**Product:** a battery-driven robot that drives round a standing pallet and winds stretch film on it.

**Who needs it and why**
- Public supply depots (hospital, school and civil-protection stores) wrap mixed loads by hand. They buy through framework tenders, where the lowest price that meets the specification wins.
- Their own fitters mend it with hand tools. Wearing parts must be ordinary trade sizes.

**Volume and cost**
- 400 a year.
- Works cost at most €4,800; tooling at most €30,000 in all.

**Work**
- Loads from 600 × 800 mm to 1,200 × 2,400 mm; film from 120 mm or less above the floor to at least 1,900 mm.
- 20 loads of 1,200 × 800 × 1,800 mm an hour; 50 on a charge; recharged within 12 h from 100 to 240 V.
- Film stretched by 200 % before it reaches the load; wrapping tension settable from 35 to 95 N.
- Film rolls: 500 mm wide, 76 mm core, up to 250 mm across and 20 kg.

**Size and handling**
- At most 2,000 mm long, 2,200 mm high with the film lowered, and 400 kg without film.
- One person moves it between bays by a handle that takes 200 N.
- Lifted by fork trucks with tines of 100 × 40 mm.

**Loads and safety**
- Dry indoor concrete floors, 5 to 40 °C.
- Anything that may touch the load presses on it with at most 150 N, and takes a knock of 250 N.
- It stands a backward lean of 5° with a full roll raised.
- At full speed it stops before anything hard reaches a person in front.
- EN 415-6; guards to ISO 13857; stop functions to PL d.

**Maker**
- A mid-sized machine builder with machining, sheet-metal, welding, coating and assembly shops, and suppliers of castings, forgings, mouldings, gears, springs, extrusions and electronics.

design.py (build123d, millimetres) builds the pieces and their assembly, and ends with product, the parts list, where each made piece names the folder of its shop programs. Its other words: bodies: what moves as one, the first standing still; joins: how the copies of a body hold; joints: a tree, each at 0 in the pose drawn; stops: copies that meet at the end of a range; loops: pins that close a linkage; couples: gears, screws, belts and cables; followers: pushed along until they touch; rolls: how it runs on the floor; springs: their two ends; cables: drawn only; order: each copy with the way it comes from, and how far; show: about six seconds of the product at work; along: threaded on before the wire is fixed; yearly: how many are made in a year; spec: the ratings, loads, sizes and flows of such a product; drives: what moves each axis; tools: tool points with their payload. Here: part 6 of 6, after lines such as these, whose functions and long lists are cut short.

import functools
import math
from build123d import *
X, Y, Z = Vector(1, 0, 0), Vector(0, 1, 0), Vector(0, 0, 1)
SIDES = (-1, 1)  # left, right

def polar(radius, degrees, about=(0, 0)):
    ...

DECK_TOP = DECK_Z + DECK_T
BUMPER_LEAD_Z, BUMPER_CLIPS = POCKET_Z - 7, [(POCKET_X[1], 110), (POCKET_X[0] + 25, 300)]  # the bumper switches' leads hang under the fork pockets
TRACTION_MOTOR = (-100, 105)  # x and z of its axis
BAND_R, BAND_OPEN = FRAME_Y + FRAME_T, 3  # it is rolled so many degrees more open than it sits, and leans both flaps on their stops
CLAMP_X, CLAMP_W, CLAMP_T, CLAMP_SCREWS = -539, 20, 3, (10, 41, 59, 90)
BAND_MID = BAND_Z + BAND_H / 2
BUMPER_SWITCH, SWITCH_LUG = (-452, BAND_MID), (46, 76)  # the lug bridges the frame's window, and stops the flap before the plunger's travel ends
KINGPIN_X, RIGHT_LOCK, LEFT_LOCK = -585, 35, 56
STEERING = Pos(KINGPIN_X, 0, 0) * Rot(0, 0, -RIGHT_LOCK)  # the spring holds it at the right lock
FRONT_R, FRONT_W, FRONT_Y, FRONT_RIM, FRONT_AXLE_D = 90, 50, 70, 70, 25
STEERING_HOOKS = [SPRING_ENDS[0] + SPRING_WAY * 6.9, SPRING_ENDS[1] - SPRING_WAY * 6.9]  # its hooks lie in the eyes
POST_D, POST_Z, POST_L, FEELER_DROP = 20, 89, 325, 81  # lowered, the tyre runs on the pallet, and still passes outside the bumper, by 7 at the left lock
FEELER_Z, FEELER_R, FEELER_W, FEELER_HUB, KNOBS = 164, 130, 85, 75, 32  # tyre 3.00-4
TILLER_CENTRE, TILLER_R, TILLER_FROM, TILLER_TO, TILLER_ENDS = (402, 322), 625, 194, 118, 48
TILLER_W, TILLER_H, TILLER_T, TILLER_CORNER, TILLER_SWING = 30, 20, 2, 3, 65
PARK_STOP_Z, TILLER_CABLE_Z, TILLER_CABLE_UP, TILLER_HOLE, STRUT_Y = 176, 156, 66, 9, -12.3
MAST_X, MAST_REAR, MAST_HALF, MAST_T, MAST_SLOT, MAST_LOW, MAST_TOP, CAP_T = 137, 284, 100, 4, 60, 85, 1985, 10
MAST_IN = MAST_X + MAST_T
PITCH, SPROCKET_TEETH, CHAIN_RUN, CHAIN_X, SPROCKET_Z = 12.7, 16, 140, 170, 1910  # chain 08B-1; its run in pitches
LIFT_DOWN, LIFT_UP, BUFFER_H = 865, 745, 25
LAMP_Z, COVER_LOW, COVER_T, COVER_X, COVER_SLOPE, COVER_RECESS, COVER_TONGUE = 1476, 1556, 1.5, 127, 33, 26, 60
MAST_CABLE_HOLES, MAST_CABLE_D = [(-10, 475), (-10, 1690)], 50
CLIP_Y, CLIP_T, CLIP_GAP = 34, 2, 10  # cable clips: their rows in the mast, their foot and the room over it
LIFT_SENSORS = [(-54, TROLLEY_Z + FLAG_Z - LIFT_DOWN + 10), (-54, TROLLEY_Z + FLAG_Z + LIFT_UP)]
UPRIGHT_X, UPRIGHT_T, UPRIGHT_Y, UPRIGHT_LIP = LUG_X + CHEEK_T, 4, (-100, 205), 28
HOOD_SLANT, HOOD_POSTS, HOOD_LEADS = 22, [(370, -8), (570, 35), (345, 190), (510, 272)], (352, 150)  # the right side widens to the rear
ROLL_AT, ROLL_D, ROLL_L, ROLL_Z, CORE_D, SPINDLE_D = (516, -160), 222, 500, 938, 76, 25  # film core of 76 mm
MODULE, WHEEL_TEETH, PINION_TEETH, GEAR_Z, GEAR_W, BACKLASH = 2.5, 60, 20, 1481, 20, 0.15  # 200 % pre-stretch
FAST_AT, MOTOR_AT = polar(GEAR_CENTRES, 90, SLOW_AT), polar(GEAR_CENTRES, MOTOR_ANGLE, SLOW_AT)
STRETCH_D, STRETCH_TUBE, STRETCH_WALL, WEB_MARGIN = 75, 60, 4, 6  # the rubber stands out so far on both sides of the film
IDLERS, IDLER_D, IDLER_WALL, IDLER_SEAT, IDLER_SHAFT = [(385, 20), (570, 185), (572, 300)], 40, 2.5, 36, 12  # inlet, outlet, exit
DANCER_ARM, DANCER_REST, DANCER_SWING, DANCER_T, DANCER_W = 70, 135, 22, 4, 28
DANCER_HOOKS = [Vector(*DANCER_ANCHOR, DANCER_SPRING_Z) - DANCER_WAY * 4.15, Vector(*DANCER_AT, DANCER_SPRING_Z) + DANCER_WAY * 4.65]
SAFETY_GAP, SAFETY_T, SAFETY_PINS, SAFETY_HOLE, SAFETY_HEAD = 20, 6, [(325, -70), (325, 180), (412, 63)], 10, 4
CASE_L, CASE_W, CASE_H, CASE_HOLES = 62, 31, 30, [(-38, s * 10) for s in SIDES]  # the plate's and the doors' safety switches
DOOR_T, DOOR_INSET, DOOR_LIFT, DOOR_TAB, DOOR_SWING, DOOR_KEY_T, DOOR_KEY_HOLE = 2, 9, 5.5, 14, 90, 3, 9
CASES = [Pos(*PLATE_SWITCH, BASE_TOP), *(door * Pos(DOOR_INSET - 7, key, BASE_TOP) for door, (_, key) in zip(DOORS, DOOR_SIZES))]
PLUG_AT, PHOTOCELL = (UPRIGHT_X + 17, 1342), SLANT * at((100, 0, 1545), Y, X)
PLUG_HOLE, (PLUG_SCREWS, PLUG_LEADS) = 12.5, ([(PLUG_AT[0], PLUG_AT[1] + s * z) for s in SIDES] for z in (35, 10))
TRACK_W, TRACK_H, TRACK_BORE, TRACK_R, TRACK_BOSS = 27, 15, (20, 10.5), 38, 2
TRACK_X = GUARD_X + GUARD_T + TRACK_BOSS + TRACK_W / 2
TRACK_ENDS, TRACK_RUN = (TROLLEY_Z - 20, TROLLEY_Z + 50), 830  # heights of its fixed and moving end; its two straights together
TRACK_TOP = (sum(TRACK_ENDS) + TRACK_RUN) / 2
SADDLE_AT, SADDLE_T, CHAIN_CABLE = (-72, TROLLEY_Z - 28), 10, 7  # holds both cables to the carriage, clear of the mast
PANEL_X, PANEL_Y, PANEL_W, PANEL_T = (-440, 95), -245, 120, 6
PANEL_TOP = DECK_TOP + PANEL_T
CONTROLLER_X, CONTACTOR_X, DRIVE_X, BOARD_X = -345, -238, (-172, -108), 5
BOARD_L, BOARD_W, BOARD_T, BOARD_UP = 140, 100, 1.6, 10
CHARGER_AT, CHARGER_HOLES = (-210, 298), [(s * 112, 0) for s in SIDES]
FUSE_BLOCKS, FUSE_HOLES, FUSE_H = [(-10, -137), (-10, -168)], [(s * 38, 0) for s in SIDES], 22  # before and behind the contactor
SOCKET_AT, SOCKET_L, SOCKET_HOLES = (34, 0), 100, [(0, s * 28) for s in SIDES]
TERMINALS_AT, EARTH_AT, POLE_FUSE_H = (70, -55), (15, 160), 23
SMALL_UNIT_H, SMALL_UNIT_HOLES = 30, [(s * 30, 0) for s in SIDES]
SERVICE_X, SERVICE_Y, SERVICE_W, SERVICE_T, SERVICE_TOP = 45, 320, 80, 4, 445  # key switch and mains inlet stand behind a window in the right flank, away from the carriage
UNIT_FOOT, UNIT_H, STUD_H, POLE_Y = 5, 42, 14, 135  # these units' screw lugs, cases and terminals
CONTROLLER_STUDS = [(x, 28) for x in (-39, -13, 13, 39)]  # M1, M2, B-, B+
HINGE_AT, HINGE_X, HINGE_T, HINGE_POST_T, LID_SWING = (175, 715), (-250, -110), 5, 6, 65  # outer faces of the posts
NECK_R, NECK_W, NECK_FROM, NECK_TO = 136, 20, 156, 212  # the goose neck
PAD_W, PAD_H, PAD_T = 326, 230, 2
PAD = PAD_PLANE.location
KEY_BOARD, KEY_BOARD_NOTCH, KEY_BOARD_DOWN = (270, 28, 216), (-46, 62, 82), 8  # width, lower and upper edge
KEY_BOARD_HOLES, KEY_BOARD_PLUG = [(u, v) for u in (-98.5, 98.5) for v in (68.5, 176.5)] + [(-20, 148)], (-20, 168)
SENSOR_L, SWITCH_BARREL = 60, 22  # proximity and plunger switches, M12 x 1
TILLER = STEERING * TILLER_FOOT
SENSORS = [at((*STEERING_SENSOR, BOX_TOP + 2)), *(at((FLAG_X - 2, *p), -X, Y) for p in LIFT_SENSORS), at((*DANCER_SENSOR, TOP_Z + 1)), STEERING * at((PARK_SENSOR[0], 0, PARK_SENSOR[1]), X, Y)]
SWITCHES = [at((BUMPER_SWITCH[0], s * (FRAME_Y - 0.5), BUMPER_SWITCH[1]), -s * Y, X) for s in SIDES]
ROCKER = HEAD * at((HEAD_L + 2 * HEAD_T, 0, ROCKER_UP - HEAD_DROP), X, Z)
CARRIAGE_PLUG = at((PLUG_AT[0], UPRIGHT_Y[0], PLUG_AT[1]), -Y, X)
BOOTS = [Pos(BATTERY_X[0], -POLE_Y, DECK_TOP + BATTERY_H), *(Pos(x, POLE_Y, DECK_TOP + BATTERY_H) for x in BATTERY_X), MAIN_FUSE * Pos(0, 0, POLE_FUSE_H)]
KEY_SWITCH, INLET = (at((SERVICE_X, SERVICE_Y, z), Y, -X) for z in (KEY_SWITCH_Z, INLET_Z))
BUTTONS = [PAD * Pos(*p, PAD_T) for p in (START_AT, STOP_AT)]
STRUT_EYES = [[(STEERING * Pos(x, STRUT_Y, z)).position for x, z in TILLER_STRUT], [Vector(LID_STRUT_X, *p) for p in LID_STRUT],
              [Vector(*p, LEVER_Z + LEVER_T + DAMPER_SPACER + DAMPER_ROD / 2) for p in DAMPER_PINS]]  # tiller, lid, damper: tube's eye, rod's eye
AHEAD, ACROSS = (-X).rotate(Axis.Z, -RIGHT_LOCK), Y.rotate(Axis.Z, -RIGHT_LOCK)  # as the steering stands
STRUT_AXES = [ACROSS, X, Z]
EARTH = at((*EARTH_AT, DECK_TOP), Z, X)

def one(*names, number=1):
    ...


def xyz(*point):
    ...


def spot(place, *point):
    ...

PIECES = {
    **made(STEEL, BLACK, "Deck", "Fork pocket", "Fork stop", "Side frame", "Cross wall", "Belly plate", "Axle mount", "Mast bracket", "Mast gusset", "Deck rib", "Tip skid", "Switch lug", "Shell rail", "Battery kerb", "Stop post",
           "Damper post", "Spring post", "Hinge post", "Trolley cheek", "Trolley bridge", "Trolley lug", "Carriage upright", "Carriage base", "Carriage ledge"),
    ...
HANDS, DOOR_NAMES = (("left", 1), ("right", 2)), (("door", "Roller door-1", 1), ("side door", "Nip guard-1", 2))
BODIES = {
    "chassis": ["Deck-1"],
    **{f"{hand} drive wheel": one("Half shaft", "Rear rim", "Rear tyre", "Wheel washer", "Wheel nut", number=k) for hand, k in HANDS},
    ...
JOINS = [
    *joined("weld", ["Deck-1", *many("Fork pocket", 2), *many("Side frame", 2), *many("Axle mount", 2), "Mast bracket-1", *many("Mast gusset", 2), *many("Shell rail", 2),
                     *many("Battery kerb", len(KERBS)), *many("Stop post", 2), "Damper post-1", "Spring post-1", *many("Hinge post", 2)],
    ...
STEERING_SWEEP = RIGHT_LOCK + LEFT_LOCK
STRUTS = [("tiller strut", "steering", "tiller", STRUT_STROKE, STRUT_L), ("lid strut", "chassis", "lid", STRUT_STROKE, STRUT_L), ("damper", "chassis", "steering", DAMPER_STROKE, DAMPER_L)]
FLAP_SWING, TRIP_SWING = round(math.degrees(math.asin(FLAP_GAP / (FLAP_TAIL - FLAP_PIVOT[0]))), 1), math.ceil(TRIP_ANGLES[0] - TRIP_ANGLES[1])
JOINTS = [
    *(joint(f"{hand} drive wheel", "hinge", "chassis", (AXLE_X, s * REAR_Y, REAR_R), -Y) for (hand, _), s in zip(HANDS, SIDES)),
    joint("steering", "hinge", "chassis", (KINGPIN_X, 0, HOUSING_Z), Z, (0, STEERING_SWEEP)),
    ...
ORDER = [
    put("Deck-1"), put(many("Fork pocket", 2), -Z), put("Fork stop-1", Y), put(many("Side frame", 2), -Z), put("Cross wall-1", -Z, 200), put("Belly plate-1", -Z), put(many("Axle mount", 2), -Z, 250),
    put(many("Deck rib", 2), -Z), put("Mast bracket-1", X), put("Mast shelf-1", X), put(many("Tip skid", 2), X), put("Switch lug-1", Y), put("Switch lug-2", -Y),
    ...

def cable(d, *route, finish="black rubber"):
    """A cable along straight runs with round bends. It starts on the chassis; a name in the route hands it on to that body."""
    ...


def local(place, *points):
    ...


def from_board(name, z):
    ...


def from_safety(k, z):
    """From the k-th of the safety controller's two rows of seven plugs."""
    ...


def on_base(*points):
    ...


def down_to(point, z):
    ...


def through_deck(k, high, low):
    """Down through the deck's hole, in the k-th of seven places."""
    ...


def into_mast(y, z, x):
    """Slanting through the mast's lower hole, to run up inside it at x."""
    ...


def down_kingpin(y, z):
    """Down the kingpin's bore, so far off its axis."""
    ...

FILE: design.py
def to_lid(x):
    """Behind the batteries, up the rear hinge post and along its goose neck."""
    return [(x + 110, -100, 520), (x + 110, 205, 560), (x, 205, 590), (x, HINGE_AT[0], HINGE_AT[1] - 15), "lid", (x, *polar(NECK_R, NECK_TO, HINGE_AT)),
            (x, *polar(NECK_R + 12, NECK_FROM + 6, HINGE_AT)), (x, -90, 730)]

def to_carriage(s):
    """One of the carriage's two cables: down the mast's front, along the shelf beside the idler, up through the energy chain, and by the saddle to the plug."""
    x, y, floor, face, z = TRACK_X + 4 * s, 36 - 3.75 * s, MAST_LOW + CHAIN_CABLE / 2 + 0.3, UPRIGHT_X - CHAIN_CABLE / 2 - 0.1, SADDLE_AT[1] - 8 * s
    return [*down_to((TERMINALS_AT[0] + 12 - 5 * s, TERMINALS_AT[1], DECK_TOP + SMALL_UNIT_H), 380)[::-1], (95, 2 - 4 * s, LOW_HOLE + 3), (CLIP_X - 24, 2 - 4 * s, LOW_HOLE + 3), (CLIP_X, 2 - 4 * s, LOW_HOLE + 3),
            (CLIP_X, 25 - 4 * s, 395), (CLIP_X, 25 - 4 * s, 200), (CLIP_X, y, 150), (CLIP_X, y, floor + 25), (CLIP_X, y, floor), (205, y, floor), (x - 23.5, y - 2.5, floor), (x, y - 2.5, floor), (x, TRACK_R, 200),
            (x, TRACK_R, TRACK_TOP + TRACK_R), (x, -TRACK_R, TRACK_TOP + TRACK_R), "carriage", (x, -TRACK_R, 1008 + 7 * s), (face, 2 - 4.5 * s, 1008 + 7 * s), (face, 2 - 4.5 * s, z),
            (face, -112 - 4 * s, z), (face, -116 - 4 * s, 1165 - 4 * s), (360 + 4 * s, -129 - 3 * s, 1205), (PLUG_AT[0] + 2.5 * s, -129 - 2.5 * s, 1250), spot(CARRIAGE_PLUG, 2.5 * s, -53, 29 + 2.5 * s)]


RED = "red rubber"
POLES = [spot(boot, 0, 0, STUD_H) for boot in BOOTS]  # minus, both ends of the link, plus behind its fuse
M1, M2, MINUS, PLUS = ((CONTROLLER_X + x, PANEL_Y + y, PANEL_TOP + UNIT_H + STUD_H) for x, y in CONTROLLER_STUDS)
SWITCHED, LIVE = ((CONTACTOR_X, PANEL_Y + s * 18, PANEL_TOP + UNIT_H + 20 + STUD_H) for s in SIDES)
(FEED, LOGIC_FUSE, CHARGER_FUSE), (DRIVE_FEED, *DRIVE_FUSES) = ([(x + u, y, DECK_TOP + FUSE_H + w) for u, w in ((20, STUD_H), (-22, 0), (-8, 0))] for x, y in FUSE_BLOCKS)
DRIVE_TOP, SOCKET_Z, LOW_HOLE, HIGH_HOLE = PANEL_TOP + UNIT_H, DECK_TOP + 13, MAST_CABLE_HOLES[0][1], MAST_CABLE_HOLES[1][1]
TILLER_BOW = [(x, 0, z) for x, z in (polar(TILLER_R + 2, TILLER_FROM - 4 - (TILLER_FROM - TILLER_TO - 4) * k / 5, TILLER_CENTRE) for k in range(6))]
FILM_TERMINAL, SIGNAL_TERMINAL, SAFETY_TERMINAL = ((TERMINALS_AT[0] + x, TERMINALS_AT[1], DECK_TOP + SMALL_UNIT_H) for x in (-19, -11, -3))
SOCKET_IN, SOCKET_OUT = (SOCKET_AT[0] + s * SOCKET_L / 2 for s in SIDES)
CLIP_X = MAST_IN + CLIP_T + CLIP_GAP / 2
MOTOR_LEAD, PLUG_BACK = (Vector(x, UPRIGHT_Y[0], z) for x, z in PLUG_LEADS)

# Rails
#   Mains, 100 to 240 V, 4 A: from the inlet in the right flank to the charger alone, in 3 x 1.5 mm2; its earth has a screw of its own on the deck.
#   24 V, 99 A at all peaks: two batteries of 12 V 110 Ah in series, through the 100 A fuse on the plus pole and the 120 A connector to the first fuse block and the 125 A contactor, in 16 mm2.
#   The charger gives 13 A through that block's 20 A.
#   24 V switched: from the contactor to the traction controller and the second fuse block in 16 mm2; from its two fuses of 25 A to the lift and film drives in 2.5 mm2.
#   24 V logic, 2 A: from the first block's 5 A through the key switch to the safety controller and the control board. 5 V, 0.5 A: from the board's converter, for its microcontroller and the keypad.
# Loads and their drivers
#   Traction motor, 21 A and 55 A peak: controller of 70 A, terminals M1 and M2, 10 mm2.
#   Lift motor, 11 A and 22 A peak: first drive of 25 A, 2 x 2.5 mm2 up the mast.
#   Film motor, 11 A and 22 A peak: second drive of 25 A, by the terminal block to the energy chain's cable of 2 x 2.5 mm2, through three poles each of the carriage plug.
#   Contactor coil, 0.33 A, and spring brake, 0.8 A: a safe output each of the safety controller. Beacon, 0.13 A: a low-side switch on the control board.
#   The three drives take speed and direction from plugs of that board, and run only in a direction that the safety controller enables.
# Inputs of the control board, each on a plug that is keyed to its own socket; the three M12 sensors' plugs have one pin-out, and coding pins tell them apart
#   Steering sensor (analogue, on the plug named corner), low and top limit sensors, the lift motor's encoder, tiller rocker and the charger's inhibit contact: a lead each.
# Stops
#   The safety controller reads two NC contacts each, with test pulses, of the stop button, the bumper switches, and the safety plate's and both doors' switches (in series, on the carriage's cable).
#   Any of them takes away all enables, drops the contactor and applies the brake, and this is latched: only the start button resets it, and only if the contactor's mirror contact has closed.
#   It also reads both outputs of the tiller sensor: a cycle starts and runs only with the tiller parked. With the tiller down, the machine moves only while the rocker is held, at 0.5 m/s;
#   the tiller then folds up under 20 N against anyone whom it meets, which leaves the bumper in front.
#   The speed falls with the steering angle, from 1.12 m/s straight to 0.75 at the right lock. With 50 ms of delay (controller and brake), the carriage up and a floor friction of 0.5,
#   trip, delay and braking take the parked tiller 20 + 56 + 237 = 313 mm straight ahead, where the bumper leads it by 429; 227 of 308 at 28 degrees; and 219 of 259 at the lock. To the left, where the sensor stays covered, a lower speed has still to be set.
#   To free what was hit, unless the stop button is down: the rocker held in reverse backs the machine off, and the start button held raises the carriage; nothing else is enabled.
#   Starts are ramped at 0.6 m/s2 (1.4 would lift the nose), and reverse is limited to 0.3 m/s. The limit sensors' signals pass over the board to the safety controller, which takes away the lift's enable for that direction.
CABLES = [
    cable(9, *down_to(POLES[1], 556)[::-1], *down_to(POLES[2], 556), finish=RED),
    cable(9, *down_to(POLES[3], 580)[::-1], (-46, -60, 580), (-46, -11, SOCKET_Z), (SOCKET_IN, -11, SOCKET_Z), finish=RED),
    cable(9, *down_to(POLES[0], 556)[::-1], (-28, 32, 556), (-46, 11, 350), (-46, 11, SOCKET_Z), (SOCKET_IN, 11, SOCKET_Z)),
    cable(9, (SOCKET_OUT, -11, SOCKET_Z), (114, -11, SOCKET_Z), (114, -11, 365), (FEED[0], -40, 365), *down_to(FEED, 365), finish=RED),
    cable(9, (SOCKET_OUT, 11, SOCKET_Z), (114, 11, SOCKET_Z), (114, 11, 392), (-20, -40, 392), (-70, -190, 392), *down_to(MINUS, 392)),
    cable(9, *down_to(FEED, 377)[::-1], (-75, -200, 377), *down_to(LIVE, 377), finish=RED),
    cable(9, *down_to(SWITCHED, 377)[::-1], *down_to(PLUS, 377), finish=RED),
    cable(9, *down_to(SWITCHED, 387)[::-1], (-80, -240, 387), *down_to(DRIVE_FEED, 387), finish=RED),
    *(cable(4, *down_to(fuse, z)[::-1], *down_to((x - 15, PANEL_Y - 30, DRIVE_TOP), z), finish=RED) for fuse, x, z in zip(DRIVE_FUSES, DRIVE_X, (362, 368))),
    *(cable(4, MINUS, (MINUS[0], MINUS[1] - 12, z), *down_to((x - 15, PANEL_Y - 5, DRIVE_TOP), z)) for x, z in zip(DRIVE_X, (398, 404))),
    cable(3, *down_to(LOGIC_FUSE, 402)[::-1], (SERVICE_X, 170, 402), spot(KEY_SWITCH, 0, -8, -SERVICE_T - 44), finish=RED),
    cable(3, *from_safety(0, 414), (SERVICE_X, 170, 414), spot(KEY_SWITCH, 0, 4, -SERVICE_T - 44), finish=RED),
    cable(3, *from_safety(0, 350), *from_board("supply", 350)[::-1], finish=RED),
    *(cable(3, *start, (MINUS[0] + 8, MINUS[1], 410), MINUS) for start in (from_board("supply", 410), from_safety(7, 410))),
    *(cable(4, (CHARGER_AT[0] + 104, CHARGER_AT[1] + y, 300), (x, CHARGER_AT[1] + y, 300), (x, 200, 425), (x, side, 425), *down_to(end, 425), finish=finish)
      for x, y, side, end, finish in ((-16, -10, -100, CHARGER_FUSE, RED), (-26, -20, -200, MINUS, "black rubber"))),
    cable(3, spot(INLET, -4, 0, -12), spot(INLET, -4, 0, -60), *local(EARTH, (55, 0, 2.6), (11.3, 0, 2.6)), finish="#9acd32 rubber"),
    cable(7, spot(INLET, 2, 0, -12), spot(INLET, 2, 0, -60), (SERVICE_X - 2, SERVICE_Y - 60, 280), (-50, SERVICE_Y - 60, 280), (-60, CHARGER_AT[1] + 30, 290), (CHARGER_AT[0] + 104, CHARGER_AT[1] + 30, 290)),
    cable(4, *from_board("charger", 420), (-8, 200, 420), (-8, CHARGER_AT[1] + 10, 300), (CHARGER_AT[0] + 104, CHARGER_AT[1] + 10, 300)),
    cable(5, *from_board("traction", 418), *down_to((CONTROLLER_X + 30, PANEL_Y - 25, DRIVE_TOP), 418)),
    *(cable(4, *from_board(name, z), *down_to((x + 15, PANEL_Y - 30, DRIVE_TOP), z)) for name, x, z in zip(("lift", "film"), DRIVE_X, (352, 340))),

    cable(5, *from_safety(6, 355), *from_board("safety", 355)[::-1]),
    cable(4, *from_safety(8, 356), (CONTACTOR_X, -304, 356), (CONTACTOR_X, -304, 300), (CONTACTOR_X, PANEL_Y - 31, 300)),
    *(cable(3, *from_safety(k, z), *down_to((x, PANEL_Y - 34, DRIVE_TOP), z)) for k, x, z in ((1, CONTROLLER_X, 372), (2, DRIVE_X[0], 346), (3, DRIVE_X[1], 344))),
    cable(4, *from_safety(4, 398), *down_to(SAFETY_TERMINAL, 398)),

    *(cable(d, *down_to(start, z)[::-1], (-60, y, z), *through_deck(k, z, low), (TRACTION_MOTOR[0] + 30, side, low), (TRACTION_MOTOR[0], side, TRACTION_MOTOR[1] + radius), finish=finish)
      for d, start, z, y, k, low, side, radius, finish in ((7, M1, 430, -186, 2, 186, -100, 49, RED), (7, M2, 438, -190, 3, 186, -130, 49, "black rubber"))),
    cable(4, *from_safety(5, 366), *through_deck(4, 366, 195), (-75, -155, 195), (TRACTION_MOTOR[0], -230, 185), (TRACTION_MOTOR[0], -230, TRACTION_MOTOR[1] + 42)),
    *(cable(4, *from_safety(9 + k, z), *through_deck(k, z, BUMPER_LEAD_Z), *((x + run, y * s, BUMPER_LEAD_Z) for x, y in BUMPER_CLIPS for run in (90, -28)),
            (BUMPER_SWITCH[0], 255 * s, 130), (BUMPER_SWITCH[0], 255 * s, BUMPER_SWITCH[1]), spot(switch, 0, 0, SWITCH_BARREL + 36))
      for s, k, z, switch in zip(SIDES, (0, 1), (360, 372), SWITCHES)),
    cable(4, *from_board("low limit", 320), *through_deck(5, 320, LIFT_SENSORS[0][1] + 30), *local(SENSORS[1], (-35, 0, SENSOR_L + 20), (0, 0, SENSOR_L + 20), (0, 0, SENSOR_L))),
    cable(4, *from_board("corner", 412), (-430, -190, 412), (-470, -150, 285), (-590, -135, 285), *down_to(spot(SENSORS[0], 0, 0, SENSOR_L), 300)),
    cable(5, *from_board("tiller", 424), (-440, -195, 424), *down_kingpin(2.2, 440), *local(STEERING, (-50, 10, 125), (-120, 0, TILLER_CABLE_Z)),
          "tiller", *local(TILLER, (24, 0, TILLER_CABLE_UP), (-4, 0, TILLER_CABLE_UP)), *local(STEERING, *TILLER_BOW), spot(ROCKER, 0, 0, -20)),
    cable(4, *from_safety(11, 432), (-440, -203, 432), *down_kingpin(-2.6, 448), *local(SENSORS[4], (-6, 0, SENSOR_L + 80), (0, 0, SENSOR_L + 30), (0, 0, SENSOR_L))),

    cable(6, *from_board("lid", 440), *to_lid(-93), *local(PAD, (*KEY_BOARD_PLUG, -55), (*KEY_BOARD_PLUG, -KEY_BOARD_DOWN - BOARD_T - 7))),
    *(cable(4, *from_safety(k, 400), *to_lid(x), *local(button, (0, 30, -80), (0, 0, -70), (0, 0, -PAD_T - 44))) for button, x, k in zip(BUTTONS, (-87, -82), (12, 13))),

    cable(8, *down_to((DRIVE_X[0] + 5, PANEL_Y + 25, DRIVE_TOP), 432)[::-1], (-50, -200, 432), (50, -110, 430), *into_mast(-16, LOW_HOLE - 3, 149), (CLIP_X, -36, 600), (CLIP_X, -36, HIGH_HOLE - 150),
          (149, -4, HIGH_HOLE - 16), (125, -4, HIGH_HOLE + 6), (60, -4, HIGH_HOLE + 6), (50, -4, HIGH_HOLE + 50), (72, 14, HIGH_HOLE + 70)),
    cable(4, *from_board("top limit", 420), *into_mast(-21, LOW_HOLE + 6, 146), (146, -44, 600), (146, -44, HIGH_HOLE - 90), (146, -19, HIGH_HOLE - 12), (125, -19, HIGH_HOLE + 4),
          (68, LIFT_SENSORS[1][0], HIGH_HOLE + 4), (68, *LIFT_SENSORS[1]), spot(SENSORS[2], 0, 0, SENSOR_L)),
    cable(4, *from_board("lamp", 425), *into_mast(-11, LOW_HOLE + 9, 146), (146, -27, 600), (146, -27, LAMP_Z - 90), (160, 0, LAMP_Z - 40), (160, 0, LAMP_Z), (MAST_IN + 4, 0, LAMP_Z)),
    cable(4, *from_board("encoder", 415), *into_mast(-26, LOW_HOLE - 2, 146), (146, -23, 600), (146, -23, HIGH_HOLE - 120), (146, -12, HIGH_HOLE - 6), (125, -12, HIGH_HOLE + 13),
          (98, -24, HIGH_HOLE + 13), (98, 2, HIGH_HOLE + 13)),
    cable(6, *down_to((DRIVE_X[1] + 5, PANEL_Y + 25, DRIVE_TOP), 422)[::-1], (-40, -210, 422), *down_to(FILM_TERMINAL, 415)),
    cable(6, *from_board("carriage", 404), *down_to(SIGNAL_TERMINAL, 404)),
    *(cable(CHAIN_CABLE, *to_carriage(s)) for s in SIDES),
    cable(TRACK_H, (TRACK_X, TRACK_R, TRACK_ENDS[0]), *((TRACK_X, y, TRACK_TOP + TRACK_R) for y in (TRACK_R, -TRACK_R)), "carriage", (TRACK_X, -TRACK_R, TRACK_ENDS[1]),
          finish="black plastic"),  # the energy chain round them
    cable(6, "carriage", MOTOR_LEAD, MOTOR_LEAD + Y * 25, (322, -30, 1300), (322, MOTOR_AT[1], 1250), (MOTOR_AT[0] - 39, MOTOR_AT[1], 1250)),
    cable(3, "carriage", PLUG_BACK + Vector(-2, 0, 2), PLUG_BACK + Vector(-2, 30, 2), (314, -30, 1340), (314, 52, 1290), (316, 60, 1010), *down_to(spot(CASES[0], -52, 0, CASE_H), 1010)),
    cable(3, "carriage", *down_to(spot(CASES[0], -56, 6, CASE_H), 975)[::-1], *down_to(spot(CASES[2], -54, 0, CASE_H), 975)),
    cable(3, "carriage", PLUG_BACK + Vector(-2, 0, -2), PLUG_BACK + Vector(-2, 25, -2), (316, -52, 1290), *on_base((316, -52), (316, 44), (410, 44), (445, 14), (540, 14)),
          *local(CASES[1], (-50, -43, 1.6), (-50, -CASE_W / 2, 1.6))),
    *(cable(3, "carriage", PLUG_BACK + Vector(2, 0, -2 * s), PLUG_BACK + Vector(2, 35, -2 * s), (322, 110, 1370 - 3 * s), *((*polar(2 * s, 45, HOOD_LEADS), z) for z in (1400, top)), *end)
      for s, top, end in ((-1, PHOTOCELL.position.Z, local(PHOTOCELL, (0, 0, -95), (0, 0, -55))), (1, 1565, down_to(spot(SENSORS[3], 0, 0, SENSOR_L), 1565)))),
]


def wrapping(run, seconds, **pose):
    """The machine has travelled so far, and has paid out as much film; the slow roller draws a third of that from the roll."""
    rolled = {"feeler wheel": -run / FEELER_R, "left front wheel": run / FRONT_R, "right front wheel": run / FRONT_R, "film motor": -2 * run / STRETCH_D,
              "film roll": -2 * run / 3 / ROLL_D, "inlet idler": -2 * run / 3 / IDLER_D, "outlet idler": 2 * run / IDLER_D, "dancer roller": -2 * run / IDLER_D, "exit idler": 2 * run / IDLER_D}
    return {"move": {"roll": run, **{name: round(math.degrees(turn)) for name, turn in rolled.items()}, **pose}, "seconds": seconds, "steady": True}


SHOW = [{"move": {"tiller": 45, "steering": RIGHT_LOCK + 20}, "seconds": 1}, {"move": {"tiller": 0, "steering": RIGHT_LOCK, "lift": 20 - LIFT_DOWN}, "seconds": 1.3},
        wrapping(800, 2.8, lift=LIFT_UP - 20, dancer=12, steering=RIGHT_LOCK), wrapping(1000, 1.2, lift=0, dancer=0, steering=0)]

product = {
    "name": "Self-propelled pallet stretch wrapper",
    "yearly": 400,
    "pieces": PIECES,
    "bodies": BODIES,
    "joins": JOINS,
    "joints": JOINTS,
    "stops": [{"joint": name, "at": end, "between": pair} for name, end, pair in (
        ("steering", 0, ["Steering lever-1", "Stop sleeve-1"]), ("steering", STEERING_SWEEP, ["Steering lever-1", "Stop sleeve-2"]),
        ("tiller", 0, one("Tiller tube", "Park stop")), ("tiller", TILLER_SWING, one("Tiller foot", "Swing stop")),
        ("left flap", 0, one("Bumper flap", "Skirt")), ("right flap", 0, ["Bumper flap-2", "Right skirt-1"]), *((f"{hand} flap", FLAP_SWING, one("Bumper flap", "Switch lug", number=k)) for hand, k in HANDS),
        *((name, end, [leaf, "Carriage base-1"]) for name, leaf, _ in DOOR_NAMES for end in (0, DOOR_SWING)),
        ("feeler height", -FEELER_DROP, one("Post pin", "Outer arm")), ("lift", -LIFT_DOWN, one("Trolley cheek", "Buffer")), ("lift", LIFT_UP, ["Trolley cheek-1", "Buffer-3"]),
        ("dancer", 0, one("Spring pin", "Carriage top")), ("dancer", DANCER_SWING, one("Spring pin", "Carriage top")),
        ("safety plate", 0, one("Safety pin", "Carriage base")), ("safety plate", SAFETY_GAP, one("Safety plate", "Carriage base")), ("lid", LID_SWING, one("Hinge arm", "Lid stop")))],
    "loops": [{"between": [f"{name} rod", to], "at": xyz(eyes[1]), "axis": xyz(pin)} for (name, _, to, *_), eyes, pin in zip(STRUTS, STRUT_EYES, STRUT_AXES)],
    "couples": [{"follows": "lift sprocket", "drive": "lift", "ratio": round(360 / (SPROCKET_TEETH * PITCH), 4), "between": one("Drive sprocket", "Chain link"), "belt": "Chain-1"},
                {"follows": "idler sprocket", "drive": "lift sprocket", "between": one("Idler sprocket", "Drive sprocket"), "belt": "Chain-1"},
                {"follows": "slow roller", "drive": "film motor", "ratio": -PINION_TEETH / WHEEL_TEETH, "between": ["Stretch gear-1", "Stretch pinion-2"]},
                {"follows": "fast roller", "drive": "slow roller", "ratio": -WHEEL_TEETH / PINION_TEETH, "between": one("Stretch pinion", "Stretch gear")}],
    "followers": [{"joint": "trip lever", "between": ["Trip lever-1", "Safety pin-3"], "toward": -1},
                  *({"joint": f"{hand} plunger", "between": one("Switch plunger", "Bumper flap", number=k), "toward": -1} for hand, k in HANDS)],
    "springs": [{"copy": "Steering spring-1", "from": ["steering", xyz(STEERING_HOOKS[0])], "to": ["chassis", xyz(STEERING_HOOKS[1])]},
                {"copy": "Dancer spring-1", "from": ["carriage", xyz(DANCER_HOOKS[0])], "to": ["dancer", xyz(DANCER_HOOKS[1])]},
                {"copy": "Bumper band-1", "from": ["left flap", xyz(CLAMP_X, -BAND_R, BAND_MID)], "to": ["right flap", xyz(CLAMP_X, BAND_R, BAND_MID)]}],
    "rolls": {"along": [-1, 0, 0], "wheels": [[f"{hand} drive wheel", f"Rear tyre-{k}"] for hand, k in HANDS]},
    "drives": [*({"joint": f"{hand} drive wheel", "by": ["Transaxle-1", f"Half shaft-{k}"], "rated": 18, "peak": 44, "speed": 536, "brake": True} for hand, k in HANDS),  # one motor and brake behind a differential, half on each wheel
               {"joint": "lift", "by": one("Lift gearmotor", "Lift shaft"), "rated": 830, "peak": 1600, "speed": 84, "brake": True},  # its brake is the self-locking worm
               {"joint": "film motor", "by": one("Film gearmotor", "Film shaft"), "rated": 5, "peak": 12, "speed": 1980}],
    "tools": [{"on": "Roll spindle-1", "at": xyz(*ROLL_AT, ROLL_Z + ROLL_L / 2), "payload_kg": 20}],
    "cables": CABLES,
    "order": ORDER,
    "show": SHOW,
    "spec": {"grams": 338000, "volts": 24, "watts": 800,
             "loads": [{"on": "Feeler tyre-1", "newtons": 250, "way": xyz(-ACROSS)}, {"on": "Idler tube-2", "newtons": 100, "way": [0, 1, 0]},
                       {"on": "Idler tube-4", "newtons": 110, "way": [0, 1, 0]}, {"joint": "tiller", "newtons": 200}]},
}
